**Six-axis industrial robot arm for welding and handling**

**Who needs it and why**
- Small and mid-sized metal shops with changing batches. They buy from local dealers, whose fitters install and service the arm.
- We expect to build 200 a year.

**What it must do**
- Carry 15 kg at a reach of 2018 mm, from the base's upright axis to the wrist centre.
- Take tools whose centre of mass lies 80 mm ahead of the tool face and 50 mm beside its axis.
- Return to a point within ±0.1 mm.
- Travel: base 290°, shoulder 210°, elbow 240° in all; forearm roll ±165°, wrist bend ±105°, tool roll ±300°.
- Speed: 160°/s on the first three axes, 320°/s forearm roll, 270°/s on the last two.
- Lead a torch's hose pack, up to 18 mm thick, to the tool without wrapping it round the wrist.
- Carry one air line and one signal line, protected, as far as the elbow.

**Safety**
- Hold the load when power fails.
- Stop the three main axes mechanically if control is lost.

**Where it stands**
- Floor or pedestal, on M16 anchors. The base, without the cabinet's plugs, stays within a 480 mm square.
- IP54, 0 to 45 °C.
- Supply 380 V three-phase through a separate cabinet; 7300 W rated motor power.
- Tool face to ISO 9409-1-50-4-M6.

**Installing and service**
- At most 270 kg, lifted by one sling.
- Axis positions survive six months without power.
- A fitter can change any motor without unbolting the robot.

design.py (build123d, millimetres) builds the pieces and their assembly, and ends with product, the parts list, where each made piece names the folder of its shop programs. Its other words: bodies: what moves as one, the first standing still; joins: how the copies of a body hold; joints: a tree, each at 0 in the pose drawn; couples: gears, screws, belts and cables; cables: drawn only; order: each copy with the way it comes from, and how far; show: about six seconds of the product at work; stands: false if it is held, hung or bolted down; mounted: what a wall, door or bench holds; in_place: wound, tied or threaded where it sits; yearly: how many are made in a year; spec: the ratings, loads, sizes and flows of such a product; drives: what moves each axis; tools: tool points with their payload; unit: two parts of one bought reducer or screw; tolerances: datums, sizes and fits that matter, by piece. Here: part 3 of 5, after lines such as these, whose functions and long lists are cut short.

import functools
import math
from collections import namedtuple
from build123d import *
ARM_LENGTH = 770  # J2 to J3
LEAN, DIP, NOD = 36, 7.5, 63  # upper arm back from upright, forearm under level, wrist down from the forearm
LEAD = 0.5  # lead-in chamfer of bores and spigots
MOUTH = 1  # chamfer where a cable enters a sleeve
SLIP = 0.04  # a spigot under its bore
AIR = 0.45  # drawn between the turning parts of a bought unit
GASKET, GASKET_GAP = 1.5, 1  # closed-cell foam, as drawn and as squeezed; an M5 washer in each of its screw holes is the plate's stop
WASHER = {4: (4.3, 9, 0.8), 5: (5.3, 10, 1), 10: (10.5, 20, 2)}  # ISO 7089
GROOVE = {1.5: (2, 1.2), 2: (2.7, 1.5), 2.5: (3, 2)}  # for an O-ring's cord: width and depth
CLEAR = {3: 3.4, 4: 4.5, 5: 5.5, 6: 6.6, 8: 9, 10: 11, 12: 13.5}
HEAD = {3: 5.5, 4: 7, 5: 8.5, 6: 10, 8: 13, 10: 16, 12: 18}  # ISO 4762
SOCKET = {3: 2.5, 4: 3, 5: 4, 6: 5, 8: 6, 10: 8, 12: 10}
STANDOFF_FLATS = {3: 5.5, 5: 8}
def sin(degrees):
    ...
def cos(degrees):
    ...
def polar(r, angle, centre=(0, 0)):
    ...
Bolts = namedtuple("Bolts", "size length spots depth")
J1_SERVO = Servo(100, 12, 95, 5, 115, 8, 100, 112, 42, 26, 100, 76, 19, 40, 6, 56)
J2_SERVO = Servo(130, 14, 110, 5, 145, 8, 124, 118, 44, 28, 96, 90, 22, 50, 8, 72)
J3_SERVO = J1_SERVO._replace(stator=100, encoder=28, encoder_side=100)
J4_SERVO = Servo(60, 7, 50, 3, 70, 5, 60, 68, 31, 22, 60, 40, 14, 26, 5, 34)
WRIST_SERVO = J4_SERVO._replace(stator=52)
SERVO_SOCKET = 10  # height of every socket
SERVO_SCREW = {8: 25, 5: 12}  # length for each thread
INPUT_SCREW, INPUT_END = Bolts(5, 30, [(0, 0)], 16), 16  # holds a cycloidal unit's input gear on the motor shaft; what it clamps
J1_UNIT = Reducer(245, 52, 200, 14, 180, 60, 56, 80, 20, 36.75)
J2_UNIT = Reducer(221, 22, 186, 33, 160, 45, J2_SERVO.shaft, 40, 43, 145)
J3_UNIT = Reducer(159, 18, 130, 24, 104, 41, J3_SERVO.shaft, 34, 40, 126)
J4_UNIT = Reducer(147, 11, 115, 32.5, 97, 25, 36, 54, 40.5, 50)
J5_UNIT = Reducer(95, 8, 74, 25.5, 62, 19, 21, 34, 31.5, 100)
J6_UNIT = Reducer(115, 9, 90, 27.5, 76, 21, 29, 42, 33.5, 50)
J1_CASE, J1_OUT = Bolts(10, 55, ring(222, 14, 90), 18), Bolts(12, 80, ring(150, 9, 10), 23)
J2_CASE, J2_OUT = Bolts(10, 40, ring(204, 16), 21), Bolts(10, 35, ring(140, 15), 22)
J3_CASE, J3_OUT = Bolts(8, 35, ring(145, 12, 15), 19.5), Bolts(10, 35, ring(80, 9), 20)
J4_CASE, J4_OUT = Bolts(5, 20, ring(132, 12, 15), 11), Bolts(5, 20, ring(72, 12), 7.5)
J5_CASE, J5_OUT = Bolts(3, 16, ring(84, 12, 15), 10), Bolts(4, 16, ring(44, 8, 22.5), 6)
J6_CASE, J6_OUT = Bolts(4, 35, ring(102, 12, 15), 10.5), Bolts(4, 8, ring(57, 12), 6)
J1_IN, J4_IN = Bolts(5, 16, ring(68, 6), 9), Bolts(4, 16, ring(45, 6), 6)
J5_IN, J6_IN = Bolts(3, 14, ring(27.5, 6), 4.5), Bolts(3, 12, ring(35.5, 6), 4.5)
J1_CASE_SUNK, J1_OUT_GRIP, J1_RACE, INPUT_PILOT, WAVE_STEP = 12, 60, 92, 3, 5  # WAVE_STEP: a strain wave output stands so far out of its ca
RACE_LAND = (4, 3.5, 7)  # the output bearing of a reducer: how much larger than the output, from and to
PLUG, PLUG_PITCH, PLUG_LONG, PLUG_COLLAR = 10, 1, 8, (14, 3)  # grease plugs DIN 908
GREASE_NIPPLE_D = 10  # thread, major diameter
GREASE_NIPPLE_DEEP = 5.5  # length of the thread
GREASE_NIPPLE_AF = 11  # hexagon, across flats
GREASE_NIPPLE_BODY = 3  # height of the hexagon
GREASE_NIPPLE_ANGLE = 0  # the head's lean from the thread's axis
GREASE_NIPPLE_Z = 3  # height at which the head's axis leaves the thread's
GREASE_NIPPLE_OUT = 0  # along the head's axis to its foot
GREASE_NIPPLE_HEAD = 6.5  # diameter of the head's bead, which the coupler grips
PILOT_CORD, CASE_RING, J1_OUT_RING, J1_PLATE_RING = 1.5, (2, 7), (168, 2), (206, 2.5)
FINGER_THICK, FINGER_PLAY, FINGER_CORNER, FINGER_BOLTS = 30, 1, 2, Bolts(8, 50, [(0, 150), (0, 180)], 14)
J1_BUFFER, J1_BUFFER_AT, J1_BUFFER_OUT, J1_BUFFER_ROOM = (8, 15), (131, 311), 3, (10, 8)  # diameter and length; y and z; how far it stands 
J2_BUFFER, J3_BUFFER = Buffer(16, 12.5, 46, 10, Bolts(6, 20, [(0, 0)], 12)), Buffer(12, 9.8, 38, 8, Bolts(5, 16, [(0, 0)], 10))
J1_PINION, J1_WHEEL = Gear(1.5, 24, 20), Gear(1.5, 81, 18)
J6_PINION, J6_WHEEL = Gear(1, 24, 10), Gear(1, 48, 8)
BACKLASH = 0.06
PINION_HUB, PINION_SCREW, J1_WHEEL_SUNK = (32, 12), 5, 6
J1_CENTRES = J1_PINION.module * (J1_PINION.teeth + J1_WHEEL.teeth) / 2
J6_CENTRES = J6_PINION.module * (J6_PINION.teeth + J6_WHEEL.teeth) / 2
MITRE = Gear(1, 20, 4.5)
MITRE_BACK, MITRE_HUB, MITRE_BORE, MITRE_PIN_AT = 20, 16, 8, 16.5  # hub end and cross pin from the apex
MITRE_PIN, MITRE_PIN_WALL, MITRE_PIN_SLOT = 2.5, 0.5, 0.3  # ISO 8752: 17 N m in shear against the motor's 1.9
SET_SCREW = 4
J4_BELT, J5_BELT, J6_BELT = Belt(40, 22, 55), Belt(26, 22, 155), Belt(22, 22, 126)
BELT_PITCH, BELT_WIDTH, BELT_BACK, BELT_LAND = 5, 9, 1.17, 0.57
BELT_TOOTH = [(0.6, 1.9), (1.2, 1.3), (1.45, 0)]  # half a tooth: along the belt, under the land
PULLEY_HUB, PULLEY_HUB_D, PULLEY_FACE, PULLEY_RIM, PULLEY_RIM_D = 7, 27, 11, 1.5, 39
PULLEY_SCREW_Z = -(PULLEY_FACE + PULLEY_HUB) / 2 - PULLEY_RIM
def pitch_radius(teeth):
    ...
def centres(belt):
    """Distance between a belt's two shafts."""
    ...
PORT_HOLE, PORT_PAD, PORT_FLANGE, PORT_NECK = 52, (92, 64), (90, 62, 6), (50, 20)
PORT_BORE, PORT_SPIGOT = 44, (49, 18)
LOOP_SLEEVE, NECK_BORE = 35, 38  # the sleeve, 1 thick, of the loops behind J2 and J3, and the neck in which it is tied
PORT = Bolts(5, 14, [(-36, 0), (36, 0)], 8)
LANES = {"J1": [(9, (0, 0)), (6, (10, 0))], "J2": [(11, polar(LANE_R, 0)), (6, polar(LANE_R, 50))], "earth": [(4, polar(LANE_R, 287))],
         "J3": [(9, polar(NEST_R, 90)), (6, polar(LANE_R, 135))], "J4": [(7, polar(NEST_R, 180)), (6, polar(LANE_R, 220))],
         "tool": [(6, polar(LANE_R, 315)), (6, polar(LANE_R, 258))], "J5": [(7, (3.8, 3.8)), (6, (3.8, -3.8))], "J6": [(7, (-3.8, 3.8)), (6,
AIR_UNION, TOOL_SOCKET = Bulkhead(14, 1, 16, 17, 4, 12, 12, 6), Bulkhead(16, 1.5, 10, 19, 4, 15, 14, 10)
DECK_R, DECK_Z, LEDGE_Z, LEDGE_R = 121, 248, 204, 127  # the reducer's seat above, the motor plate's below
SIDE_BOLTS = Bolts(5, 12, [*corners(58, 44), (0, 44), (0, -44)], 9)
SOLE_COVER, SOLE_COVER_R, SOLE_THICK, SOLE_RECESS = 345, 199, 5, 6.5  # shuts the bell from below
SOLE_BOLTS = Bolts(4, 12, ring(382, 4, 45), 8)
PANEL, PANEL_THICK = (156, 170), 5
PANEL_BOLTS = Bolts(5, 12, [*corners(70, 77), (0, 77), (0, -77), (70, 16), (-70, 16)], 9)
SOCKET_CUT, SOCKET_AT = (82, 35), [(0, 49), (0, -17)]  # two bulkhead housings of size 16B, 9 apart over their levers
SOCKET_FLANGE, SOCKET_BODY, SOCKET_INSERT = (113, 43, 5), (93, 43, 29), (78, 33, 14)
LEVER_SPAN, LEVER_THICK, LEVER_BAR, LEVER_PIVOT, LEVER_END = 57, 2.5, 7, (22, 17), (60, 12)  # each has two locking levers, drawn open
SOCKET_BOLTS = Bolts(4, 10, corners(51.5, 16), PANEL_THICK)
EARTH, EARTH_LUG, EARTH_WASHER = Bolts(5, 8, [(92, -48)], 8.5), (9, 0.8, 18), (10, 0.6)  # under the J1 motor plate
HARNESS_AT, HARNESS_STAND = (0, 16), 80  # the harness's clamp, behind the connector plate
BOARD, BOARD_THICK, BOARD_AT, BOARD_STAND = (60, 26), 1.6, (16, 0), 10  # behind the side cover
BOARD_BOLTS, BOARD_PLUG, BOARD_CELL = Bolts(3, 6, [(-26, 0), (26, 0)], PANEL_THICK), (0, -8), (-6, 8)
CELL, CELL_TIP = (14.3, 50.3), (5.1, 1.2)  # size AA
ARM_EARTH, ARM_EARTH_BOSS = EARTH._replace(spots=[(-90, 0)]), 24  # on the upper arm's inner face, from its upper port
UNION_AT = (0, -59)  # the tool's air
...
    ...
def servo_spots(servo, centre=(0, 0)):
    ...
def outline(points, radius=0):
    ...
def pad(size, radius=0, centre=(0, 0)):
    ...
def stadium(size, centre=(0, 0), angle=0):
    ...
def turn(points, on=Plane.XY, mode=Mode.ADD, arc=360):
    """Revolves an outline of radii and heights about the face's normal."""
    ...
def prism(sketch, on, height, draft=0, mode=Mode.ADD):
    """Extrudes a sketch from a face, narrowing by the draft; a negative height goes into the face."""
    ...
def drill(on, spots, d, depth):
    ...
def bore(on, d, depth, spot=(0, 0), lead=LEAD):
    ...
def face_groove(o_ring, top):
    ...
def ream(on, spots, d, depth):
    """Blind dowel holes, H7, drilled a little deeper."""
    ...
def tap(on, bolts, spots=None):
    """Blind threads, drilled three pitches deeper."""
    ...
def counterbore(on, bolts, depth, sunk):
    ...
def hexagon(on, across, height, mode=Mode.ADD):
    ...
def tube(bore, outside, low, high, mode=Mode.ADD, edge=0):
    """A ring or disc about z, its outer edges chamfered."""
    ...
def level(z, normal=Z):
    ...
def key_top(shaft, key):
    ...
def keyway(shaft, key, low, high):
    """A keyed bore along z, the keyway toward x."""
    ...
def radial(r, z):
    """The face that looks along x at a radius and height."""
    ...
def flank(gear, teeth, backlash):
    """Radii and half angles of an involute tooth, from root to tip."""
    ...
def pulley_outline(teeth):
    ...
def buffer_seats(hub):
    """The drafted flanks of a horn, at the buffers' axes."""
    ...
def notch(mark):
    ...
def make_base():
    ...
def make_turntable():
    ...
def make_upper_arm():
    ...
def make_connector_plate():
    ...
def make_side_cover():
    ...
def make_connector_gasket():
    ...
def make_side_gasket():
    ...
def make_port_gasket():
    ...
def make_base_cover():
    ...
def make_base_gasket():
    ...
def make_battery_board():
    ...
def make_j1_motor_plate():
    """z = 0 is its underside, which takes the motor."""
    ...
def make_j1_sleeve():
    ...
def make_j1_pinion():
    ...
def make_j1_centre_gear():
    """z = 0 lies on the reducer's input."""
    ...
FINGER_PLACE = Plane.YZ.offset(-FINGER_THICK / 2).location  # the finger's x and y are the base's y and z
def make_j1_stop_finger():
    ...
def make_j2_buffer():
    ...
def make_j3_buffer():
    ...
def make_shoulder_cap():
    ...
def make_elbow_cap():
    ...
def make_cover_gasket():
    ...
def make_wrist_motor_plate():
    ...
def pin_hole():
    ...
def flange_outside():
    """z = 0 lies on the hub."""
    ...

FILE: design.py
def make_tool_flange():
    outside = flange_outside()
    low, top = outside[0][1], outside[-1][1]
    with BuildPart() as flange:
        turn([(ISO_BORE / 2, low), *outside, (ISO_BORE / 2, top)])
        bore(level(top), ISO_RECESS, ISO_DEEP)
        drill(level(top), ISO_HOLES, ISO_THREAD, top)
        drill(level(top), [ISO_PIN_AT], ISO_PIN, top)
        drill(level(top - ISO_STEP), FLANGE_BOLTS.spots, CLEAR[FLANGE_BOLTS.size], top - ISO_STEP)
        drill(level(top - ISO_STEP), FLANGE_BOLTS.spots, *FLANGE_SUNK)
        ream(level(0, -Z), flipped([FLANGE_PIN_AT]), FLANGE_PIN + 0.03, FLANGE_PIN_OUT + LEAD)
        notch(FLANGE_ZERO)
    return flange.part


# ================================================================ servo motors; z = 0 is the flange's face, the sockets look along y
def servo_section(servo, side):
    """A body's square, with flutes for the screws at its corners."""
    flute = HEAD[servo.screw] + 2
    with BuildSketch() as section:
        add(pad((side, side), side / 12))
        with PolarLocations(servo.circle / 2 + flute / 2, 4, 45):
            SlotOverall(2 * flute, flute, mode=Mode.SUBTRACT)
    return section.sketch


def servo_sockets(servo):
    """Mouths of the power and the encoder socket, and their diameter."""
    across, z = servo.encoder_side * 0.22, -servo.stator - servo.brake - servo.encoder / 2
    return [(side * across, servo.encoder_side / 2 + SERVO_SOCKET, z) for side in (1, -1)], min(servo.encoder - 6, 1.6 * across)


def make_stator(servo):
    with BuildPart() as stator:
        with BuildSketch() as flange:
            Rectangle(servo.flange, servo.flange)
            Circle(servo.circle / 2 + 1.3 * servo.screw, mode=Mode.INTERSECT)
        prism(flange.sketch, Plane.XY, -servo.thick)
        prism(servo_section(servo, servo.body), Plane.XY, -servo.stator)
        tube(0, servo.pilot - SLIP, -1, servo.high, edge=LEAD)
        drill(Plane.XY, servo_spots(servo), CLEAR[servo.screw], servo.thick)
        tube(0, servo.shaft + 2 * AIR, -servo.stator, servo.high, Mode.SUBTRACT)
        tube(0, servo.rotor + 2 * AIR, -servo.stator, -2 * servo.thick + AIR, Mode.SUBTRACT)
    return stator.part


def make_rotor(servo, tapped=False):
    with BuildPart() as rotor:
        tube(0, servo.shaft - 0.02, -servo.stator - servo.brake - servo.encoder / 2, servo.reach, edge=LEAD)
        tube(0, servo.rotor, AIR - servo.stator, -2 * servo.thick)
        long = servo.reach - servo.high - 3
        prism(stadium((long, servo.key - 0.02), angle=90), radial(key_top(servo.shaft, servo.key), servo.high + 1 + long / 2), -servo.key)
        if tapped:
            tap(level(servo.reach), INPUT_SCREW)
    return rotor.part


def make_brake(servo):
    with BuildPart() as brake:
        prism(servo_section(servo, servo.brake_side), level(-servo.stator), -servo.brake)
        chamfer(brake.faces().sort_by(Axis.Z)[0].edges(), LEAD)
        drill(level(-servo.stator), [(0, 0)], servo.shaft + 2 * AIR, servo.brake)
    return brake.part


def make_encoder(servo):
    front = level(-servo.stator - servo.brake)
    mouths, wide = servo_sockets(servo)
    with BuildPart() as encoder:
        prism(servo_section(servo, servo.encoder_side), front, -servo.encoder)
        drill(front, [(0, 0)], servo.shaft + 2 * AIR, servo.encoder / 2 + AIR)
        for mouth in mouths:
            turn([(0, 0), (wide / 2 - 1, 0), (wide / 2, -1), (wide / 2, -SERVO_SOCKET - 1), (0, -SERVO_SOCKET - 1)], face(mouth, Y))
    return encoder.part


# ================================================================ reducers; z = 0 is the seat of the case
def output_bearing(unit, air=0):
    """The land that holds an output in its case, or with air its groove."""
    grow, low, high = RACE_LAND
    tube(unit.output - 1, unit.output + grow + 2 * air, low - air, high + air, Mode.SUBTRACT if air else Mode.ADD)


def case_ring(unit):
    """Bore and cord of the O-ring on a cycloidal case."""
    return unit.spigot - 2 * GROOVE[CASE_RING[0]][1], CASE_RING[0]


def make_cycloidal_case(unit, bolts, sunk=0):
    top, half = level(unit.thick), GROOVE[CASE_RING[0]][0] / 2
    with BuildPart() as case:
        tube(unit.output + 2 * AIR, unit.spigot - SLIP, -unit.depth, unit.thick, edge=LEAD)
        tube(unit.output + 2 * AIR, unit.flange, 0, unit.thick, edge=LEAD)
        output_bearing(unit, AIR)
        if sunk:
            counterbore(top, bolts, unit.thick, sunk)
        else:
            drill(top, bolts.spots, CLEAR[bolts.size], unit.thick)
        tube(case_ring(unit)[0], unit.spigot, -CASE_RING[1] - half, half - CASE_RING[1], Mode.SUBTRACT)
    return case.part


def make_j1_output():
    unit = J1_UNIT
    low = unit.height - J1_OUT_GRIP - J1_OUT.size
    with BuildPart() as output:
        tube(unit.bore, unit.output - SLIP, low, unit.height, edge=LEAD)
        output_bearing(unit)
        tube(0, unit.input + 2 * AIR, low, unit.behind + AIR, Mode.SUBTRACT)
        tube(0, J1_RACE + 2 * AIR, -AIR, unit.behind + AIR, Mode.SUBTRACT)
        counterbore(level(low, -Z), J1_OUT._replace(spots=flipped(J1_OUT.spots)), unit.height - low, J1_OUT.size)
        face_groove(J1_OUT_RING, unit.height)
    return output.part


def make_j1_input():
    with BuildPart() as shaft:
        tube(J1_UNIT.bore, J1_UNIT.input - SLIP, -J1_UNIT.behind, J1_UNIT.behind, edge=LEAD)
        tube(J1_UNIT.bore, J1_RACE, 0, J1_UNIT.behind)
        tap(level(-J1_UNIT.behind, -Z), J1_IN)
    return shaft.part


def make_cycloidal_output(unit, bolts):
    """Its middle gives way to the input gear's screw, and is shut by a plug."""
    top, sunk = level(unit.height), PLUG_COLLAR[1] + 1
    with BuildPart() as output:
        tube(0, unit.output - SLIP, 2 - unit.depth, unit.height, edge=LEAD)
        output_bearing(unit)
        tube(0, unit.input + 2 * AIR, -unit.depth, unit.height - sunk - PLUG_LONG - 2, Mode.SUBTRACT)
        drill(top, [(0, 0)], PLUG, unit.height)
        drill(top, [(0, 0)], PLUG_COLLAR[0] + 2, sunk)
        tap(top, bolts)
    return output.part


def make_input_gear(unit, servo, wall):
    """wall: from the case's seat back to the motor's."""
    end = servo.reach - wall
    with BuildPart() as gear:
        tube(CLEAR[INPUT_SCREW.size], unit.input, -unit.behind, end + INPUT_END, edge=LEAD)
        keyway(servo.shaft, servo.key, -unit.behind, end)
    return gear.part


def wave_shaft(unit):
    return unit.bore + 5


def make_wave_housing(unit, bolts):
    with BuildPart() as housing:
        tube(wave_shaft(unit) + 2 * AIR, unit.spigot - SLIP, -unit.depth, unit.height - WAVE_STEP, edge=LEAD)
        tube(unit.output, unit.flange, 0, unit.thick, edge=LEAD)
        tube(0, unit.output + 2 * AIR, 2, unit.height + unit.thick, Mode.SUBTRACT)
        output_bearing(unit, AIR)
        drill(level(unit.thick), bolts.spots, CLEAR[bolts.size], unit.thick)
    return housing.part


def make_wave_output(unit, bolts, pins=()):
    with BuildPart() as output:
        tube(wave_shaft(unit) + 2 * AIR, unit.output - SLIP, 2 + AIR, unit.height, edge=LEAD)
        output_bearing(unit)
        tap(level(unit.height), bolts)
        if pins:
            drill(level(unit.height), pins, FLANGE_PIN + 0.03, FLANGE_PIN_OUT + LEAD)
    return output.part


def make_wave_input(unit, bolts):
    with BuildPart() as shaft:
        tube(unit.bore, wave_shaft(unit), -unit.behind, unit.height - 3)
        tube(unit.bore, unit.input - SLIP, -unit.behind, -unit.depth - AIR, edge=LEAD)
        drill(level(-unit.behind, -Z), bolts.spots, bolts.size, bolts.depth)
    return shaft.part


# ================================================================ belts, pulleys, mitres and bearings
def make_belt(belt):
    """Round the driven pulley at the origin and the motor's along x; a tooth lies behind the driven one."""
    big, small, span = pitch_radius(belt.driven), pitch_radius(belt.driver), centres(belt)
    lean = math.degrees(math.asin((big - small) / span))
    wrap, run = math.radians(90 + lean) * big, span * cos(lean)

    def point(s, out):
        """s along the upper half of the pitch line from behind the driven pulley; minus is the lower half."""
        way, s = math.copysign(1, s), abs(s)
        if s < wrap:
            x, y = polar(big + out, 180 - math.degrees(s / big))
        elif s < wrap + run:
            x, y = polar(s - wrap, -lean, polar(big + out, 90 - lean))
        else:
            x, y = polar(small + out, 90 - lean - math.degrees((s - wrap - run) / small), (span, 0))
        return x, way * y

    tooth = [*[(-along, under) for along, under in BELT_TOOTH[::-1]], *BELT_TOOTH]
    first = -(belt.teeth // 2)
    with BuildPart() as band:
        with BuildSketch(level(-BELT_WIDTH / 2)):
            with BuildLine():
                a, b = point(wrap, BELT_BACK), point(wrap + run, BELT_BACK)
                Line(a, b)
                ThreePointArc(b, (span + small + BELT_BACK, 0), (b[0], -b[1]))
                Line((b[0], -b[1]), (a[0], -a[1]))
                ThreePointArc((a[0], -a[1]), (-big - BELT_BACK, 0), a)
            make_face()
            add(outline([point(k * BELT_PITCH + along, 0.05 - BELT_LAND - under) for k in range(first, first + belt.teeth) for along, under in tooth]), mode=Mode.SUBTRACT)
        extrude(amount=BELT_WIDTH)
    return band.part


def make_motor_pulley():
    """z = 0 is the middle of the belt."""
    half, end = PULLEY_FACE / 2, PULLEY_FACE / 2 + PULLEY_RIM
    with BuildPart() as pulley:
        prism(pulley_outline(J4_BELT.driver), level(-half), PULLEY_FACE)
        tube(0, PULLEY_RIM_D, half, end)
        tube(0, PULLEY_RIM_D, -end, -half)
        tube(0, PULLEY_HUB_D, -end - PULLEY_HUB, -end)
        keyway(WRIST_SERVO.shaft, WRIST_SERVO.key, -end - PULLEY_HUB, end)
        drill(radial(PULLEY_HUB_D / 2, PULLEY_SCREW_Z), [(0, 0)], SET_SCREW, PULLEY_HUB_D / 2)
    return pulley.part


def make_cross_shaft_pulley():
    """Without a hub: its set screw is sunk under a groove. It has one flange, so that the belt slides on from the side."""
    half, r = PULLEY_FACE / 2, pitch_radius(J6_BELT.driven)
    with BuildPart() as pulley:
        prism(pulley_outline(J6_BELT.driven), level(-half), PULLEY_FACE)
        tube(0, PULLEY_RIM_D, -half - PULLEY_RIM, -half)
        keyway(WRIST_SERVO.shaft, WRIST_SERVO.key, -half - PULLEY_RIM, half)
        drill(radial(r, 0), [(0, 0)], SET_SCREW, r)
    return pulley.part


def make_mitre_gear():
    """The apex of its cones is the origin; its teeth are those of the spur gear on its back cone."""
    m, cone = MITRE.module, MITRE.module * MITRE.teeth / 2 / sin(45)
    slim = 1 - MITRE.width / cone

    def on_back(out, scale=1):
        return scale * (cone + out) * sin(45), scale * (cone - out) * cos(45)

    side = flank(MITRE, 2 * cone / m, 2 * BACKLASH)
    space = [polar(r, 90 * m / cone - half) for r, half in side]
    space = [(x - cone, y) for x, y in [*space, (cone + 2 * m, space[-1][1])]]
    with BuildPart() as gap:
        for scale in (slim - 0.1, 1.1):
            with BuildSketch(Plane(Vector(1, 0, 1).normalized() * cone * scale, x_dir=(1, 0, -1), z_dir=(1, 0, 1))):
                add(outline([(scale * x, scale * y) for x, y in [*space, *flipped(space[::-1])]]))
        loft(ruled=True)
    with BuildPart() as gear:
        toe, heel = on_back(-2 * m, slim), on_back(-2 * m)
        turn([(MITRE_BORE / 2, toe[1]), toe, on_back(m, slim), on_back(m), heel, (MITRE_HUB / 2, heel[1] + 1), (MITRE_HUB / 2, MITRE_BACK), (MITRE_BORE / 2, MITRE_BACK)])
        with PolarLocations(0, MITRE.teeth, 180 / MITRE.teeth):
            add(gap.part, mode=Mode.SUBTRACT)
        pin_hole()
    return gear.part


def make_bearing_ring(bearing, outer):
    hole, outside, wide = bearing[:3]
    part = hole + 0.4 * (outside - hole)
    with BuildPart() as race:
        if outer:
            tube(part + AIR, outside, 0, wide, edge=0.3)
        else:
            tube(hole, part - AIR, 0, wide)
    return race.part


def make_spacer():
    with BuildPart() as spacer:
        tube(SHAFT_BEARING[0] + 0.1, SHAFT_SPACER, MITRE_BACK, PINION_BEARING_Z)
    return spacer.part


def make_circlip():
    """DIN 472, 26 x 1.2."""
    groove, wide = CIRCLIP_GROOVE
    with BuildPart() as clip:
        with BuildSketch():
            Circle(groove / 2)
            with Locations((0, -0.6)):
                Circle(groove / 2 - 2.2, mode=Mode.SUBTRACT)
            with Locations((3.5, 1.9 - groove / 2 + 0.6), (-3.5, 1.9 - groove / 2 + 0.6)):
                Circle(1.9)
                Circle(1, mode=Mode.SUBTRACT)
            add(pad((3.4, 6), 0, (0, -groove / 2)), mode=Mode.SUBTRACT)
        extrude(amount=wide - 0.1)
    return clip.part


def make_shim():
    with BuildPart() as shim:
        tube(SHIM[0], SHIM[1] - 0.1, 0, SHIM[2])
    return shim.part


def make_lip_seal(size):
    """z = 0 is its air side; the section is given in parts of its height and width."""
    shaft, outside, wide = size
    section = [(0.93, 0), (1, 0.1), (1, 0.9), (0.93, 1), (0.73, 1), (0.73, 0.28), (0.22, 0.28), (0.18, 0.42), (0.29, 0.66), (0.22, 0.95), (0.16, 0.95), (0, 0.72), (0.15, 0.28), (0.16, 0)]
    with BuildPart() as seal:
        turn([((shaft + out * (outside - shaft)) / 2, along * wide) for out, along in section])
    return seal.part


# ================================================================ fasteners and fittings
def shank(size, length):
    tip = 0.12 * size
    return [(size / 2, tip - length), (size / 2 - tip, -length), (0, -length)]


@functools.cache
def make_screw(size, length):
    """ISO 4762."""
    r = HEAD[size] / 2
    with BuildPart() as screw:
        turn([(0, size), (r - 0.08 * size, size), (r, 0.9 * size), (r, 0), (size / 2, 0), *shank(size, length)])
        hexagon(level(size), SOCKET[size], -0.55 * size, Mode.SUBTRACT)
    return screw.part


def make_sunk_screw(bolts):
    """ISO 10642."""
    with BuildPart() as screw:
        turn([(0, 0), (SINK[0] / 2, 0), (bolts.size / 2, -SINK[1]), *shank(bolts.size, bolts.length)])
        hexagon(Plane.XY, 2.5, -1.8, Mode.SUBTRACT)
    return screw.part


def make_shoulder_screw():
    """z = 0 is the underside of its head."""
    (d, long), (head, high), size = COVER_SHOULDER, COVER_HEAD, COVER_BOLTS.size
    with BuildPart() as screw:
        turn([(0, high), (head / 2 - 0.3, high), (head / 2, high - 0.3), (head / 2, 0), (d / 2, 0), (d / 2, -long), (size / 2, -long), *shank(size, long + COVER_BOLTS.length)])
        hexagon(level(high), 2, -high / 2, Mode.SUBTRACT)
    return screw.part


@functools.cache
def make_washer(size):
    hole, outside, thick = WASHER[size]
    with BuildPart() as washer:
        tube(hole, outside, 0, thick)
    return washer.part


def make_o_ring(hole, cord):
    with BuildPart() as o_ring:
        Torus((hole + cord) / 2, cord / 2)
    return o_ring.part


@functools.cache
def make_set_screw(size, length=0):
    """ISO 4026; without a length, as long as it is thick."""
    with BuildPart() as screw:
        turn([(0, 0), (size / 2, 0), *shank(size, length or size)])
        hexagon(Plane.XY, size / 2, -0.4 * size, Mode.SUBTRACT)
    return screw.part


def make_standoff(size, length, stud):
    with BuildPart() as standoff:
        hexagon(Plane.XY, STANDOFF_FLATS[size], length)
        turn([(0, 0), (size / 2, 0), *shank(size, stud)])
        drill(level(length), [(0, 0)], size, 2.4 * size)
    return standoff.part


@functools.cache
def make_dowel(d, length):
    with BuildPart() as dowel:
        tube(0, d, 0, length, edge=d / 10)
    return dowel.part


def make_spring_pin():
    """ISO 8752, as pressed in; z = 0 is its outer end."""
    with BuildPart() as pin:
        tube(MITRE_PIN - 2 * MITRE_PIN_WALL, MITRE_PIN, -MITRE_HUB, 0, edge=0.25)
        prism(pad((MITRE_PIN, MITRE_PIN_SLOT), 0, (MITRE_PIN / 2, 0)), Plane.XY, -MITRE_HUB, mode=Mode.SUBTRACT)
    return pin.part


def make_key():
    """DIN 6885 A; z = 0 is its underside."""
    with BuildPart() as key:
        prism(stadium((CROSS_KEY[0], WRIST_SERVO.key), angle=90), Plane.XY, WRIST_SERVO.key)
    return key.part


def make_grease_plug():
    collar, high = PLUG_COLLAR
    with BuildPart() as plug:
        turn([(0, high), (collar / 2 - LEAD, high), (collar / 2, high - LEAD), (collar / 2, 0), (PLUG / 2, 0), *shank(PLUG, PLUG_LONG)])
        hexagon(level(high), 5, -5, Mode.SUBTRACT)
    return plug.part


def make_vent_plug():
    """DIN 906; its taper is left off."""
    with BuildPart() as plug:
        turn([(0, 0), (PLUG / 2, 0), *shank(PLUG, PLUG_LONG)])
        hexagon(Plane.XY, 5, -4, Mode.SUBTRACT)
    return plug.part


def make_grease_nipple_nipple():
    lean = math.radians(GREASE_NIPPLE_ANGLE)
    along = (math.sin(lean), 0, math.cos(lean))
    with BuildPart() as nipple:
        Cylinder(GREASE_NIPPLE_D / 2, GREASE_NIPPLE_DEEP, align=(Align.CENTER, Align.CENTER, Align.MAX))
        chamfer(nipple.edges().group_by(Axis.Z)[0], 0.6)
        with BuildSketch():
            RegularPolygon(GREASE_NIPPLE_AF / 2, 6, major_radius=False, rotation=30)  # a flat faces +x
        extrude(amount=GREASE_NIPPLE_BODY)
        with BuildSketch(Plane(origin=(0, 0, GREASE_NIPPLE_Z), x_dir=(along[2], 0, -along[0]), z_dir=(0, -1, 0))):  # half the head
            f = GREASE_NIPPLE_OUT
            Polygon((0, 0), (3, 0), (3, f), (2.45, f + 1.4), (2.45, f + 2.8), (GREASE_NIPPLE_HEAD / 2, f + 3.8), (GREASE_NIPPLE_HEAD / 2, f + 4.9), (1.6, f + 7.5), (0, f + 7.5), align=None)
        revolve(axis=Axis((0, 0, GREASE_NIPPLE_Z), along))
        with Locations(Plane(origin=(0, 0, GREASE_NIPPLE_Z), x_dir=(along[2], 0, -along[0]), z_dir=along).offset(GREASE_NIPPLE_OUT + 7.5)):
            Cylinder(1, 1, mode=Mode.SUBTRACT)
            with Locations((0, 0, -0.9)):
                Sphere(0.9)  # the ball that closes it
        with Locations((0, 0, -GREASE_NIPPLE_DEEP)):
            Cylinder(1.25, GREASE_NIPPLE_DEEP + GREASE_NIPPLE_Z, align=(Align.CENTER, Align.CENTER, Align.MIN), mode=Mode.SUBTRACT)
    return nipple.part


def make_sight_plug():
    (size, _, long), (head, high) = SIGHT_THREAD, SIGHT_HEAD
    with BuildPart() as plug:
        tube(0, head, 0, high, edge=LEAD)
        tube(0, size, -long, 0)
        hexagon(level(high), 10, -6, Mode.SUBTRACT)
    return plug.part


def make_bulkhead(fitting):
    """z = 0 lies on the plate."""
    with BuildPart() as body:
        hexagon(Plane.XY, fitting.flats, fitting.thick)
        tube(0, fitting.size, -fitting.long, 0)
        tube(0, fitting.mouth, 0, fitting.high, edge=LEAD)
        drill(level(fitting.high), [(0, 0)], fitting.bore, fitting.high - fitting.thick)
    return body.part


def twin_holes():
    """Diameter and place of each J3 cable in its clamp."""
    return [(d, (side * TWIN_SPAN / 2, TWIN[2] / 2)) for (d, _), side in zip(LANES["J3"], (1, -1))]


def make_twin_clamp():
    """Two halves round the cables, drawn shut."""
    with BuildPart() as clamp:
        prism(pad(TWIN[:2], 2), Plane.XY, TWIN[2])
        for d, at in twin_holes():
            drill(radial(TWIN[0] / 2, 0), [at], d, TWIN[0])
        drill(level(TWIN[2]), TWIN_SCREW.spots, CLEAR[TWIN_SCREW.size], TWIN[2])
    return clamp.part


def make_j1_buffer():
    with BuildPart() as buffer:
        tube(0, J1_BUFFER[0], J1_BUFFER_OUT - J1_BUFFER[1], J1_BUFFER_OUT, edge=LEAD)
    return buffer.part


def make_cell():
    (d, long), (tip, high) = CELL, CELL_TIP
    with BuildPart() as cell:
        tube(0, d, 0, long - high, edge=0.4)
        tube(0, tip, 0, long)
    return cell.part


def make_cell_holder():
    """z = 0 lies on the plate; the cell's contacts are inside it."""
    (size, _, long), (flange, high), (body, deep), (cap, _, reach) = HOLDER_THREAD, HOLDER_FLANGE, HOLDER_BODY, HOLDER_CAP_THREAD
    with BuildPart() as holder:
        hexagon(Plane.XY, flange * cos(30), high)
        tube(0, size, -long, 0)
        tube(0, body, -deep, 0)
        drill(level(high), [(0, 0)], cap, reach + 1)
        drill(level(high), [(0, 0)], CELL[0] + 0.7, reach + CELL[1])
    return holder.part


def make_cell_cap():
    (d, high), (size, _, long) = HOLDER_CAP, HOLDER_CAP_THREAD
    with BuildPart() as cap:
        tube(0, d, 0, high, edge=LEAD)
        tube(0, size, -long, 0)
        prism(pad((d, 2.5)), level(high), -2, mode=Mode.SUBTRACT)
    return cap.part


def make_grommet(cables):
    """z = 0 lies on the fork's spigot; split, so that it closes round the cables."""
    (rim, thick), (lip, long), deep, r = GROMMET_RIM, GROMMET_LIP, FORK_SPIGOT + FORK_BACK, FORK_BORE / 2
    with BuildPart() as grommet:
        turn([(0, thick), (rim / 2, thick), (rim / 2, 0), (r + 0.2, 0), (r + 0.2, -deep), (lip / 2, -deep), (r - 1, -deep - long), (0, -deep - long)])
        for d, lane in cables:
            drill(level(thick), [lane], d, thick + deep + long)
    return grommet.part


def make_cable_entry(cables, spigot=True):
    """Its split insert seals and clamps each cable, given by its diameter and place; its neck takes a loop's sleeve."""
    *size, thick = PORT_FLANGE
    neck, high = PORT_NECK
    with BuildPart() as entry:
        prism(stadium(size), Plane.XY, thick)
        tube(0, neck, 0, high, edge=1)
        drill(level(high), [(0, 0)], NECK_BORE, high - thick)
        if spigot:
            r, (outside, long) = PORT_BORE / 2, PORT_SPIGOT
            turn([(r, 0), (outside / 2, 0), (outside / 2, -long), (r + MOUTH, -long), (r, MOUTH - long)])
        for d, lane in cables:
            drill(level(thick), [lane], d, thick)
        drill(level(thick), PORT.spots, CLEAR[PORT.size], thick)
    return entry.part


def make_connector():
    """Bulkhead housing with its levers and its insert, whose terminals lie behind the plate."""
    with BuildPart() as connector:
        for *size, high in (SOCKET_FLANGE, SOCKET_BODY):
            prism(pad(size, 4), Plane.XY, high)
        for side in (-1, 1):
            pivot, end = ((side * x, z) for x, z in (LEVER_PIVOT, LEVER_END))
            with BuildSketch(Plane.XZ):
                with Locations(pivot, end):
                    Circle(LEVER_BAR / 2)
            extrude(amount=LEVER_SPAN / 2 - LEVER_THICK, both=True)
            with BuildSketch(Plane.XZ.offset(LEVER_SPAN / 2 - LEVER_THICK), Plane.XZ.offset(-LEVER_SPAN / 2)):
                SlotArc(Edge.make_line(pivot, end), LEVER_BAR + 2)
            extrude(amount=LEVER_THICK)
        prism(pad(SOCKET_INSERT[:2], 2), Plane.XY, -SOCKET_INSERT[2])
        prism(pad(SOCKET_INSERT[:2], 2), level(SOCKET_BODY[2]), -12, mode=Mode.SUBTRACT)
        drill(level(SOCKET_FLANGE[2]), SOCKET_BOLTS.spots, CLEAR[SOCKET_BOLTS.size], SOCKET_FLANGE[2])
    return connector.part


def make_toothed_washer():
    """DIN 6798 A, as pressed flat."""
    wide, thick = EARTH_WASHER
    with BuildPart() as washer:
        prism(outline([polar(wide / 2 - k % 2, 15 * k) for k in range(24)]), Plane.XY, thick)
        drill(level(thick), [(0, 0)], EARTH.size + 0.3, thick)
    return washer.part


def make_ring_terminal():
    wide, thick, reach = EARTH_LUG
    with BuildPart() as lug:
        tube(EARTH.size + 0.3, wide, 0, thick)
        prism(pad((reach / 2, 4), 0, (reach / 4 + wide / 2 - 1, 0)), Plane.XY, thick)
        turn([(0, 0), (2.4, 0), (2.4, -reach / 2), (0, -reach / 2)], radial(reach, 2.4))
    return lug.part


# ================================================================ where the drives lie
def up(z):
    return Pos(0, 0, z)


def under(z):
    return level(z, -Z).location


def spun(angle):
    return Rot(0, 0, angle)


HERE = Location()
J1, J2, J3, J4 = BASE_TOP.location, TURN_NEAR.location, ELBOW * ELBOW_NEAR.location, TUBE
J5, J5_OUTPUT = (link * face((0, J5_SEAT_Y, 0), Y).location for link in (FORK, WRIST))
J6 = WRIST * up(J6_SEAT)
J2_OUTPUT, J3_OUTPUT = ARM * up(-J2_SEAT_Y), ARM * Pos(ARM_LENGTH, 0, -J3_SEAT_Y)
J2_WALL, J3_WALL, J4_BACK = J2_MOTOR_Y - J2_SEAT_Y, J3_MOTOR_Y - J3_SEAT_Y, J4_SHELF + J4_PLATE_THICK
PLATE = up(J1_PLATE_Z)
PANEL_PLACE, SIDE_PLACE = BASE_REAR.offset(GASKET_GAP).location, BASE_SIDE.offset(GASKET_GAP).location
BOARD_PLACE, HARNESS_PLACE, HOLDER = SIDE_PLACE * BOARD_FACE.location, PANEL_PLACE * HARNESS_FACE.location, SIDE_PLACE * Pos(*HOLDER_AT, PANEL_THICK)
BASE_ENTRY, GROMMET = HARNESS_PLACE * up(HARNESS_STAND), FORK * FORK_REAR.offset(FORK_SPIGOT).location
REAR = ELBOW * ELBOW_REAR.location
NEAR, FAR = FORK * FORK_NEAR.location, FORK * FORK_FAR.location
LID = FORK_SIDE - FORK_FLOOR
PORTS = [TURN_PORT_FACE.location, *[ARM * on.location for on in ARM_PORT_FACES], ELBOW * ELBOW_PORT_FACE.location]
ENTRIES = [place * up(GASKET_GAP) for place in PORTS]
J5_PLATE, J6_PLATE = NEAR * Pos(*J5_MOTOR), FAR * Pos(*flipped([J6_MOTOR])[0])
STATORS = {"J1": PLATE * Pos(-J1_CENTRES, 0), "J2": J2 * up(-J2_WALL) * spun(-90), "J3": J3 * up(-J3_WALL),
           "J4": J4 * Pos(0, -centres(J4_BELT), -J4_BACK), "J5": J5_PLATE * spun(180), "J6": J6_PLATE * spun(90)}
SERVOS = {"J1": J1_SERVO, "J2": J2_SERVO, "J3": J3_SERVO, "J4": J4_SERVO, "J5": WRIST_SERVO, "J6": WRIST_SERVO}
J5_SLANT, J6_SLANT = (math.degrees(math.atan2(z, x)) for x, z in (J5_MOTOR, J6_MOTOR))
J4_BAND = J4 * up(-J4_UNIT.behind - PULLEY_FACE / 2) * spun(-90)
J5_BAND, J6_BAND = NEAR * up(BELT_Y - FORK_FLOOR) * spun(J5_SLANT), FAR * up(BELT_Y - FORK_FLOOR) * spun(-J6_SLANT)
J4_DRIVER, J5_DRIVER, J6_DRIVER = (band * Pos(centres(belt), 0) * spun(belt.teeth % 2 * 180 / belt.driver)
                                   for band, belt in ((J4_BAND, J4_BELT), (J5_BAND, J5_BELT), (J6_BAND, J6_BELT)))
J4_INPUT, J5_INPUT = J4 * spun(-90), J5 * spun(-J5_SLANT)
CROSS = J6_BAND * up(J6_CENTRES - BELT_Y)  # the mitres' apex, z along the cross shaft
MESH_TURN = J6_SLANT - NOD + 180 / MITRE.teeth  # sets the teeth of the J6 train into each other
PINION = WRIST * Pos(0, J6_CENTRES) * spun(MESH_TURN)
J6_INPUT = J6 * spun((180 - MESH_TURN * J6_PINION.teeth) / J6_WHEEL.teeth)
J1_PINION_PLACE = Pos(-J1_CENTRES, 0, DECK_Z - J1_UNIT.behind + INPUT_PILOT - (J1_WHEEL.width + J1_PINION.width) / 2)
CHEEK_RACE = FORK * face((0, CHEEK_BEARING[3], 0), Y).location
PULLEY_SCREW, CROSS_SCREW = (radial(key_top(WRIST_SERVO.shaft, WRIST_SERVO.key) + SET_SCREW, z).location for z in (PULLEY_SCREW_Z, 0))
CROSS_SEAL_PLACE = CROSS * under(TRUNNION_NOSE[1] - J6_CENTRES)

PINION_SET = J1_PINION_PLACE * radial(key_top(J1_SERVO.shaft, J1_SERVO.key) + PINION_SCREW, -PINION_HUB[1] / 2).location
CROSS_KEY_PLACE = CROSS * radial(WRIST_SERVO.shaft / 2 - CROSS_KEY[1], CROSS_KEY[2] - J6_CENTRES).location
EAR_CAP_PLACE = WRIST * face((0, FAR_EAR + EAR_CAP, 0), -Y).location
EARTH_PLACE, ARM_EARTH_PLACE = PLATE * PLATE_UNDER.location * Pos(*EARTH.spots[0]), ARM * ARM_EARTH_FACE.location * Pos(*ARM_EARTH.spots[0])
BASE_UNION = PANEL_PLACE * Pos(*UNION_AT, PANEL_THICK)
ELBOW_UNION, ELBOW_SOCKET = (REAR * Pos(*at, GASKET_GAP + REAR_THICK) for at in (REAR_UNION, REAR_SOCKET))
TWIN_PLACE, SIGHT_PLACE = ELBOW * ELBOW_TWIN.location, ELBOW * ELBOW_SIGHT.location
JACK_PLACE = ELBOW * ELBOW_JACK.offset(J4_PLATE_R + JACK.length - BARREL_R).location
NIPPLE_PLACE, WRIST_PLUGS = BASE_INLET.offset(LEAD).location, [WRIST * on.offset(-LEAD).location for on in (WRIST_INLET, WRIST_OUTLET)]


def spread(place, spots):
    return [place * Pos(x, y) for x, y in spots]


PLUGS = [*spread(PLATE * under(0), J1_PLUGS), *spread(TURN_FAR.location, J2_PLUGS), *spread(ELBOW * ELBOW_FAR.location, J3_PLUGS),
         *[place * up(unit.height - PLUG_COLLAR[1] - 1) for place, unit in ((J2_OUTPUT, J2_UNIT), (J3_OUTPUT, J3_UNIT))]]
J2_TOP, J3_TOP = J2 * up(J2_UNIT.thick), J3 * up(J3_UNIT.thick)
J2_BUFFERS, J3_BUFFERS = ([ARM * seat.location for seat in buffer_seats(hub)] for hub in HUBS)
SHAFT_RACES = [CROSS * up(MITRE_BACK), PINION * up(PINION_BEARING_Z)]
SHIMS = [race * up(z) for race in SHAFT_RACES for z in (-SHIM[2], SHAFT_BEARING[2])]
CIRCLIP = SHIMS[1] * up(SHIM[2] + 0.1)
J4_SEAT = J4 * under(-J4_BACK)
# Each O-ring: its place, bore and cord.
O_RINGS = {
    **{f"{axis} case O-ring": (place * up(-CASE_RING[1]), *case_ring(unit)) for axis, place, unit in (("J1", J1, J1_UNIT), ("J2", J2, J2_UNIT), ("J3", J3, J3_UNIT))},
    **{f"{axis} motor O-ring": (STATORS[axis] * up(GROOVE[PILOT_CORD][1] / 2), SERVOS[axis].pilot, PILOT_CORD) for axis in ("J1", "J2", "J3")},
    "J1 output O-ring": (J1 * up(J1_UNIT.height - GROOVE[J1_OUT_RING[1]][1] / 2), *J1_OUT_RING),
    "J1 plate O-ring": (up(LEDGE_Z - GROOVE[J1_PLATE_RING[1]][1] / 2), *J1_PLATE_RING),
    "Trunnion O-ring": (WRIST * WRIST_FAR.offset(-GROOVE[PILOT_CORD][1] / 2).location, EAR_BORE, PILOT_CORD),
}


def motor_bolts(axis):
    servo = SERVOS[axis]
    return STATORS[axis] * under(-servo.thick), Bolts(servo.screw, SERVO_SCREW[servo.screw], servo_spots(servo), 0)


# Each set of screws: the body that carries it, the face that its heads bear on, the set.
SCREWS = {
    "J1 case screw": ("base", J1 * up(J1_UNIT.thick - J1_CASE_SUNK), J1_CASE),
    "J1 stop screw": ("base", FINGER_BACK.location, FINGER_BOLTS),
    "J1 output screw": ("turntable", J1 * under(J1_UNIT.height - J1_OUT_GRIP), J1_OUT._replace(spots=flipped(J1_OUT.spots))),
    "J1 gear screw": ("J1 input", J1 * under(INPUT_PILOT + J1_WHEEL_SUNK - J1_UNIT.behind - J1_WHEEL.width), J1_IN),
    "J1 motor screw": ("base", *motor_bolts("J1")),
    "J1 plate screw": ("base", PLATE * under(0), J1_PLATE),
    "Board screw": ("base", BOARD_PLACE * up(BOARD_STAND + BOARD_THICK), BOARD_BOLTS),
    "Base entry screw": ("base", BASE_ENTRY * up(PORT_FLANGE[2]), PORT),
    "Connector screw": ("base", PANEL_PLACE * up(PANEL_THICK + SOCKET_FLANGE[2]), SOCKET_BOLTS._replace(spots=[spot for at in SOCKET_AT for spot in shifted(SOCKET_BOLTS.spots, at)])),
    "Earth screw": ("base", EARTH_PLACE * up(EARTH_WASHER[1] + EARTH_LUG[1]), EARTH._replace(spots=[(0, 0)])),
    "Connector plate screw": ("base", PANEL_PLACE * up(PANEL_THICK), PANEL_BOLTS),
    "Side cover screw": ("base", SIDE_PLACE * up(PANEL_THICK), SIDE_BOLTS),
    "Base cover screw": ("base", BASE_RECESS.location * up(GASKET_GAP + SOLE_THICK), SOLE_BOLTS),
    "J2 case screw": ("turntable", J2_TOP, J2_CASE),
    "J2 rear buffer screw": ("upper arm", J2_BUFFERS[0] * up(J2_BUFFER.foot), J2_BUFFER.screw),
    "J2 front buffer screw": ("upper arm", J2_BUFFERS[1] * up(J2_BUFFER.foot), J2_BUFFER.screw),
    "J3 lower buffer screw": ("upper arm", J3_BUFFERS[0] * up(J3_BUFFER.foot), J3_BUFFER.screw),
    "J3 upper buffer screw": ("upper arm", J3_BUFFERS[1] * up(J3_BUFFER.foot), J3_BUFFER.screw),
    "J2 motor screw": ("turntable", *motor_bolts("J2")),
    "J2 input screw": ("J2 rotor", J2 * up(J2_SERVO.reach - J2_WALL + INPUT_END), INPUT_SCREW),
    "J2 output screw": ("upper arm", ARM * ARM_J2_OUT.location, J2_OUT),
    "Shoulder cap screw": ("upper arm", ARM * up(CAP_Z + CAP_THICK + CAP_RIB_HIGH), J2_CAP),
    "J3 case screw": ("elbow", J3_TOP, J3_CASE),
    "J3 motor screw": ("elbow", *motor_bolts("J3")),
    "J3 input screw": ("J3 rotor", J3 * up(J3_SERVO.reach - J3_WALL + INPUT_END), INPUT_SCREW),
    "J3 output screw": ("upper arm", ARM * ARM_J3_OUT.location, J3_OUT),
    "Elbow cap screw": ("upper arm", ARM * Pos(ARM_LENGTH, 0, ARM_ROWS[-1][4]), J3_CAP),
    "Turntable entry screw": ("turntable", ENTRIES[0] * up(PORT_FLANGE[2]), PORT),
    "Arm entry screw": ("upper arm", ENTRIES[1] * up(PORT_FLANGE[2]), PORT._replace(spots=[*PORT.spots, *shifted(PORT.spots, (ARM_PORTS[1] - ARM_PORTS[0], 0))])),
    "Arm earth screw": ("upper arm", ARM_EARTH_PLACE * up(EARTH_WASHER[1] + EARTH_LUG[1]), EARTH._replace(spots=[(0, 0)])),
    "Twin clamp screw": ("elbow", TWIN_PLACE * up(TWIN[2]), TWIN_SCREW),
    "Elbow entry screw": ("elbow", ENTRIES[3] * up(PORT_FLANGE[2]), PORT),
    "J4 case screw": ("elbow", J4 * up(J4_UNIT.thick), J4_CASE),
    "J4 pulley screw": ("J4 input", J4_INPUT * under(-J4_UNIT.behind - PULLEY_FACE), J4_IN),
    "J4 motor screw": ("elbow", *motor_bolts("J4")),
    "J4 plate screw": ("elbow", J4_SEAT * up(WASHER[J4_PLATE.size][2]), J4_PLATE._replace(spots=flipped(J4_PLATE.spots))),
    "J4 output screw": ("forearm", J4 * up(TUBE_FLANGE + WASHER[J4_OUT.size][2]), J4_OUT),
    "Rear plate screw": ("elbow", REAR * up(GASKET_GAP + REAR_THICK), REAR_BOLTS),
    "Fork screw": ("forearm", FORK * FORK_REAR.location * under(-FORK_GRIP - WASHER[FORK_BOLTS.size][2]), FORK_BOLTS),
    "Near cap screw": ("forearm", NEAR, END_CAP_PINS),
    "Far cap screw": ("forearm", FAR, END_CAP_PINS._replace(spots=flipped(END_CAP_PINS.spots))),
    "J5 case screw": ("forearm", J5 * up(J5_UNIT.thick), J5_CASE),
    "J5 pulley screw": ("J5 input", J5_INPUT * under(-J5_UNIT.behind - PULLEY_FACE), J5_IN),
    "J5 output screw": ("wrist", WRIST * face((0, EAR_SPOT_Y + WASHER[J5_OUT.size][2], 0), Y).location, J5_OUT),
    "J5 motor screw": ("forearm", *motor_bolts("J5")),
    "J5 plate screw": ("forearm", J5_PLATE * up(WRIST_PLATE_THICK + WASHER[WRIST_PLATE_BOLTS.size][2]), WRIST_PLATE_BOLTS),
    "J6 motor screw": ("forearm", *motor_bolts("J6")),
    "J6 plate screw": ("forearm", J6_PLATE * up(WRIST_PLATE_THICK + WASHER[WRIST_PLATE_BOLTS.size][2]), WRIST_PLATE_BOLTS),
    "Trunnion screw": ("wrist", WRIST * WRIST_FAR.location * up(TRUNNION_END - WRIST_HALF - TRUNNION_SUNK), TRUNNION),
    "Retainer screw": ("wrist", WRIST * up(RETAINER_Z + RETAINER_THICK), RETAINER_BOLTS),
    "J6 gear screw": ("J6 input", J6_INPUT * under(-J6_UNIT.behind - J6_WHEEL.width), J6_IN),
    "J6 case screw": ("wrist", J6 * up(J6_UNIT.thick + END_RING), J6_CASE),
    "J6 output screw": ("flange", WRIST * up(FLANGE_SEAT - HUB_SUNK), J6_OUT),
    "Flange screw": ("flange", WRIST * up(FLANGE_Z - ISO_STEP - FLANGE_SUNK[1]), FLANGE_BOLTS),
    "Near cover screw": ("forearm", NEAR * up(LID + COVER_SHOULDER[1]), COVER_BOLTS),
    "Far cover screw": ("forearm", FAR * up(LID + COVER_SHOULDER[1]), COVER_BOLTS._replace(spots=flipped(COVER_BOLTS.spots))),
}
# Each set of washers: its screws, its size, how far its underside lies below their heads.
WASHERS = {
    "Base cover spacer": ("Base cover screw", 5, SOLE_THICK + GASKET_GAP),
    "Connector plate spacer": ("Connector plate screw", 5, PANEL_THICK + GASKET_GAP),
    "Side cover spacer": ("Side cover screw", 5, PANEL_THICK + GASKET_GAP),
    **{f"{name} entry spacer": (f"{name} entry screw", 5, PORT_FLANGE[2] + GASKET_GAP) for name in ("Turntable", "Arm", "Elbow")},
    "Rear plate spacer": ("Rear plate screw", 5, REAR_THICK + GASKET_GAP),
    **{f"{name} washer": (f"{name} screw", size, WASHER[size][2])
       for name, size in (("J4 plate", J4_PLATE.size), ("J5 plate", WRIST_PLATE_BOLTS.size), ("J6 plate", WRIST_PLATE_BOLTS.size), ("J4 output", J4_OUT.size), ("J5 output", J5_OUT.size), ("Fork", FORK_BOLTS.size))},
}


# ---------------------------------------------------------------- the harness's way
def gate(body, place, at, heading):
    """A place that the bundle passes, and its direction there."""
    at = (place * Pos(at)).position
    return body, at, ((place * Pos(heading)).position - place.position).normalized()


def through(body, entry, heading, inside):
    """Straight through a cable entry."""
    return [gate(body, entry, (0, 0, z), heading) for z in (-inside, PORT_NECK[1])[::int(heading.Z)]]


def bundle(gates):
    """Carries the bundle's cross section from gate to gate without a twist."""
    across, last, sections = Y, -X, []
    for body, at, heading in gates:
        if last.cross(heading).length > 1e-6:
            across = across.rotate(Axis((0, 0, 0), last.cross(heading)), last.get_angle(heading))
        last = heading
        sections.append((body, face(at, heading, across).location))
    return sections


# A loop in the base takes the twist of J1 and lets the connector plate be drawn out. The loops behind J2 and J3 are 1100 and 1180 long:
# where their clamps come closest, at the upper end of each range, they bend on 128 and 130, over 3.5 diameters of their sleeve.
TO_SHOULDER = [*through("base", BASE_ENTRY, Z, 0), gate("base", HERE, (48, -50, 124), (0, -1, 0.1)), gate("base", HERE, (30, -102, 84), (-0.4, 0, -1)), gate("base", HERE, (8, -54, 38), (-0.2, 1, 0)),
               gate("base", HERE, (0, 0, 92), Z), gate("base", HERE, (0, 0, J1_PLATE_Z - 5), Z), gate("turntable", HERE, (0, 0, J1_SLEEVE_TOP + 6), Z), *through("turntable", ENTRIES[0], Z, 25)]
SHOULDER_LOOP = [TO_SHOULDER[-1], gate("turntable", HERE, (48, 320, 392), (0.7, 0.95, 0.25)), gate("turntable", HERE, (186, 405, 516), (0.65, -0.1, 1)),
                 gate("upper arm", HERE, (223, 286, 683), (-0.25, -1, 0.65)), gate("upper arm", HERE, (96, 117, 710), (-1, -0.85, -0.25)), gate("upper arm", ENTRIES[1], (0, 0, PORT_NECK[1]), -Z)]
TO_ELBOW = [*TO_SHOULDER[:-1], *SHOULDER_LOOP, gate("upper arm", ENTRIES[1], (0, 0, -10), -Z),
            gate("upper arm", ENTRIES[1], (56, 0, -62), X), gate("upper arm", ENTRIES[2], (-56, 0, -62), X), *through("upper arm", ENTRIES[2], Z, 10)]
ELBOW_LOOP = [TO_ELBOW[-1], gate("upper arm", HERE, (306, 120, 921), (1, 0.6, -0.1)), gate("upper arm", HERE, (470, 234, 1022), (0.5, 0.55, 1)),
              gate("elbow", HERE, (427, 333, 1213), (-0.9, 0.3, 1)), gate("elbow", HERE, (222, 303, 1304), (-1, -0.7, 0.1)), gate("elbow", ENTRIES[3], (0, 0, PORT_NECK[1]), -Z)]
TO_BARREL = [*TO_ELBOW[:-1], *ELBOW_LOOP, gate("elbow", ENTRIES[3], (0, 0, -14), -Z)]
TO_FORK = [*TO_BARREL, gate("elbow", J4, (0, 0, -J4_SLEEVE[4] - 4), Z), gate("forearm", J4, (0, 0, TUBE_FLANGE), Z),
           *[gate("forearm", GROMMET, (0, -GROMMET_DROP, z), -Z) for z in (GROMMET_RIM[1], -FORK_SPIGOT - FORK_BACK - GROMMET_LIP[1])]]
ROUTES = {"J1": [gate("base", HERE, (124, 66, 112), (-1, 0.9, -0.6)), gate("base", HERE, (80, 112, 58), (-1, 0.6, 0)), gate("base", HERE, (40, 122, 104), (-0.2, 0, 1)), gate("base", HERE, (0, 122, 146), -X),
                 gate("base", HERE, (-40, 118, 96), -Z), gate("base", HERE, (-58, 98, 34), (-0.3, -1, -0.6))],
          "J2": [*TO_SHOULDER, gate("turntable", HERE, (-16, 177, 457), (-0.35, 0.15, 1))], "earth": TO_ELBOW, "J3": TO_BARREL[:-2], "tool": TO_BARREL,
          "J4": [*TO_BARREL, gate("elbow", J4, (-30, 16, -152), (1, 0.1, -1))], "J5": [*TO_FORK, gate("forearm", FORK, (J5_MOTOR[0] + 42, 1, -23), (-1, 0.4, -0.7))],
          "J6": [*TO_FORK, gate("forearm", FORK, (J6_MOTOR[0] + 45, -22, -22), -X), gate("forearm", FORK, (J6_MOTOR[0] - 35, -28, -26), -X), gate("forearm", FORK, (J6_MOTOR[0] - 66, -28, 1), Z)]}
CARRIERS = {"J1": "base", "J2": "turntable", "J3": "elbow", "J4": "elbow", "J5": "forearm", "J6": "forearm"}


def entry_cables(entry, first):
    """The cables from the first lane on, where they pass an entry."""
    section = min((place for _, place in bundle(TO_FORK)), key=lambda place: (place.position - entry.position).length)
    return [(d, tuple((entry.inverse() * section * Pos(*lane)).position)[:2]) for cables in list(LANES.values())[list(LANES).index(first):] for d, lane in cables]


def screws(name, screw=None):
    _, seat, bolts = SCREWS[name]
    return [place * (screw or make_screw(bolts.size, bolts.length)) for place in spread(seat, bolts.spots)]


def washers(name):
    screw, size, below = WASHERS[name]
    _, seat, bolts = SCREWS[screw]
    return [place * make_washer(size) for place in spread(seat * up(-below), bolts.spots)]


def o_ring(name):
    place, hole, cord = O_RINGS[name]
    return place * make_o_ring(hole, cord)


if __name__ == "__main__":
    wrist_stator, wrist_rotor, wrist_brake, wrist_encoder = (make(WRIST_SERVO) for make in (make_stator, make_rotor, make_brake, make_encoder))
    motor_pulley, mitre, motor_plate, cover_gasket, cover_screw = make_motor_pulley(), make_mitre_gear(), make_wrist_motor_plate(), make_cover_gasket(), make_shoulder_screw()
    j1_buffer, j2_buffer, j3_buffer, port_gasket = make_j1_buffer(), make_j2_buffer(), make_j3_buffer(), make_port_gasket()
    shim, spring_pin, taper_plug, air_union, toothed_washer, ring_terminal = make_shim(), make_spring_pin(), make_vent_plug(), make_bulkhead(AIR_UNION), make_toothed_washer(), make_ring_terminal()
    assembly = Compound(children=[
        HERE * make_base(),  # Base-1
        BASE_RECESS.location * up((GASKET_GAP - GASKET) / 2) * make_base_gasket(),  # Base gasket-1
        BASE_RECESS.location * up(GASKET_GAP) * make_base_cover(),  # Base cover-1
        *screws("Base cover screw", make_sunk_screw(SOLE_BOLTS)),  # Base cover screw
        *washers("Base cover spacer"),  # Base cover spacer
        BASE_REAR.offset((GASKET_GAP - GASKET) / 2).location * make_connector_gasket(),  # Connector gasket-1
        PANEL_PLACE * make_connector_plate(),  # Connector plate-1
        *screws("Connector plate screw"),  # Connector plate screw
        *washers("Connector plate spacer"),  # Connector plate spacer
        PANEL_PLACE * Pos(*SOCKET_AT[0], PANEL_THICK) * make_connector(),  # Power connector-1
        PANEL_PLACE * Pos(*SOCKET_AT[1], PANEL_THICK) * make_connector(),  # Signal connector-1
        *screws("Connector screw"),  # Connector screw
        *[place * toothed_washer for place in (EARTH_PLACE, ARM_EARTH_PLACE)],  # Toothed washer
        *[place * up(EARTH_WASHER[1]) * ring_terminal for place in (EARTH_PLACE, ARM_EARTH_PLACE)],  # Earth terminal
        *screws("Earth screw"),  # Earth screw
        *screws("Arm earth screw"),  # Arm earth screw
        *[place * air_union for place in (BASE_UNION, ELBOW_UNION)],  # Air union
        ELBOW_SOCKET * make_bulkhead(TOOL_SOCKET),  # Tool socket-1
        NIPPLE_PLACE * make_grease_nipple_nipple(),  # Grease nipple-1
        BASE_SIDE.offset((GASKET_GAP - GASKET) / 2).location * make_side_gasket(),  # Side gasket-1
        SIDE_PLACE * make_side_cover(),  # Side cover-1
        *screws("Side cover screw"),  # Side cover screw
        *washers("Side cover spacer"),  # Side cover spacer
        HOLDER * make_cell_holder(),  # Battery holder-1
        HOLDER * up(HOLDER_FLANGE[1] - HOLDER_CAP_THREAD[2] - CELL[1]) * make_cell(),  # Lithium cell-1
        HOLDER * up(HOLDER_FLANGE[1]) * make_cell_cap(),  # Battery cap-1
        *[place * make_standoff(PORT.size, HARNESS_STAND, PANEL_THICK) for place in spread(HARNESS_PLACE, PORT.spots)],  # Clamp standoff
        BASE_ENTRY * make_cable_entry(entry_cables(BASE_ENTRY, "J2"), spigot=False),  # Base cable clamp-1
        *screws("Base entry screw"),  # Base entry screw
        *[place * make_standoff(BOARD_BOLTS.size, BOARD_STAND, PANEL_THICK) for place in spread(BOARD_PLACE, BOARD_BOLTS.spots)],  # Board standoff
        BOARD_PLACE * up(BOARD_STAND) * make_battery_board(),  # Battery board-1
        *screws("Board screw"),  # Board screw
        PLATE * make_j1_motor_plate(),  # J1 motor plate-1
        *screws("J1 plate screw"),  # J1 plate screw
        o_ring("J1 plate O-ring"),  # J1 plate O-ring-1
        o_ring("J1 motor O-ring"),  # J1 motor O-ring-1
        PLATE * make_j1_sleeve(),  # J1 sleeve-1
        STATORS["J1"] * make_stator(J1_SERVO),  # J1 motor stator-1
        STATORS["J1"] * make_rotor(J1_SERVO),  # J1 motor rotor-1
        STATORS["J1"] * make_brake(J1_SERVO),  # J1 motor brake-1
        STATORS["J1"] * make_encoder(J1_SERVO),  # J1 motor encoder-1
        *screws("J1 motor screw"),  # J1 motor screw
        J1_PINION_PLACE * make_j1_pinion(),  # J1 pinion-1
        PINION_SET * make_set_screw(PINION_SCREW),  # Pinion set screw-1
        J1 * up(-J1_UNIT.behind) * make_j1_centre_gear(),  # J1 centre gear-1
        *screws("J1 gear screw"),  # J1 gear screw
        J1 * make_cycloidal_case(J1_UNIT, J1_CASE, J1_CASE_SUNK),  # J1 reducer case-1
        o_ring("J1 case O-ring"),  # J1 case O-ring-1
        o_ring("J1 output O-ring"),  # J1 output O-ring-1
        J1 * make_j1_output(),  # J1 reducer output-1
        J1 * make_j1_input(),  # J1 reducer input-1
        *screws("J1 case screw"),  # J1 case screw
        *screws("J1 output screw"),  # J1 output screw
        FINGER_PLACE * make_j1_stop_finger(),  # J1 stop finger-1
        *screws("J1 stop screw"),  # J1 stop screw
        *[flank.location * j1_buffer for flank in FINGER_FLANKS],  # J1 buffer
        *[place * j2_buffer for place in J2_BUFFERS],  # J2 buffer
        *screws("J2 rear buffer screw"),  # J2 rear buffer screw
        *screws("J2 front buffer screw"),  # J2 front buffer screw
        *[place * j3_buffer for place in J3_BUFFERS],  # J3 buffer
        *screws("J3 lower buffer screw"),  # J3 lower buffer screw
        *screws("J3 upper buffer screw"),  # J3 upper buffer screw
        *[place * up((GASKET_GAP - GASKET) / 2) * port_gasket for place in PORTS],  # Port gasket
        *washers("Turntable entry spacer"),  # Turntable entry spacer
        *washers("Arm entry spacer"),  # Arm entry spacer
        *washers("Elbow entry spacer"),  # Elbow entry spacer
        TURN_VENT.location * taper_plug,  # Vent plug-1
        *[place * make_grease_plug() for place in PLUGS],  # Grease plug
        HERE * make_turntable(),  # Turntable-1
        under(TURN_SEAT.origin.Z + SEAL_SEAT) * make_lip_seal(J1_SEAL),  # Lip seal-1
        ENTRIES[0] * make_cable_entry(entry_cables(ENTRIES[0], "J2")),  # Turntable cable clamp-1
        *screws("Turntable entry screw"),  # Turntable entry screw
        J2 * make_cycloidal_case(J2_UNIT, J2_CASE),  # J2 reducer case-1
        o_ring("J2 case O-ring"),  # J2 case O-ring-1
        o_ring("J2 motor O-ring"),  # J2 motor O-ring-1
        J2_OUTPUT * make_cycloidal_output(J2_UNIT, J2_OUT),  # J2 reducer output-1
        J2 * make_input_gear(J2_UNIT, J2_SERVO, J2_WALL),  # J2 reducer input gear-1
        *screws("J2 case screw"),  # J2 case screw
        STATORS["J2"] * make_stator(J2_SERVO),  # J2 motor stator-1
        J2 * up(-J2_WALL) * make_rotor(J2_SERVO, tapped=True),  # J2 motor rotor-1
        STATORS["J2"] * make_brake(J2_SERVO),  # J2 motor brake-1
        STATORS["J2"] * make_encoder(J2_SERVO),  # J2 motor encoder-1
        *screws("J2 motor screw"),  # J2 motor screw
        *screws("J2 input screw"),  # J2 input screw
        ARM * make_upper_arm(),  # Upper arm-1
        *screws("J2 output screw"),  # J2 output screw
        *screws("J3 output screw"),  # J3 output screw
        ENTRIES[1] * make_cable_entry(entry_cables(ENTRIES[1], "earth")),  # Lower cable clamp-1
        ENTRIES[2] * make_cable_entry(entry_cables(ENTRIES[2], "earth")),  # Upper cable clamp-1
        *screws("Arm entry screw"),  # Arm entry screw
        ARM * make_shoulder_cap(),  # Shoulder cap-1
        *screws("Shoulder cap screw", make_sunk_screw(J2_CAP)),  # Shoulder cap screw
        ARM * Pos(ARM_LENGTH, 0) * make_elbow_cap(),  # Elbow cap-1
        *screws("Elbow cap screw", make_sunk_screw(J3_CAP)),  # Elbow cap screw
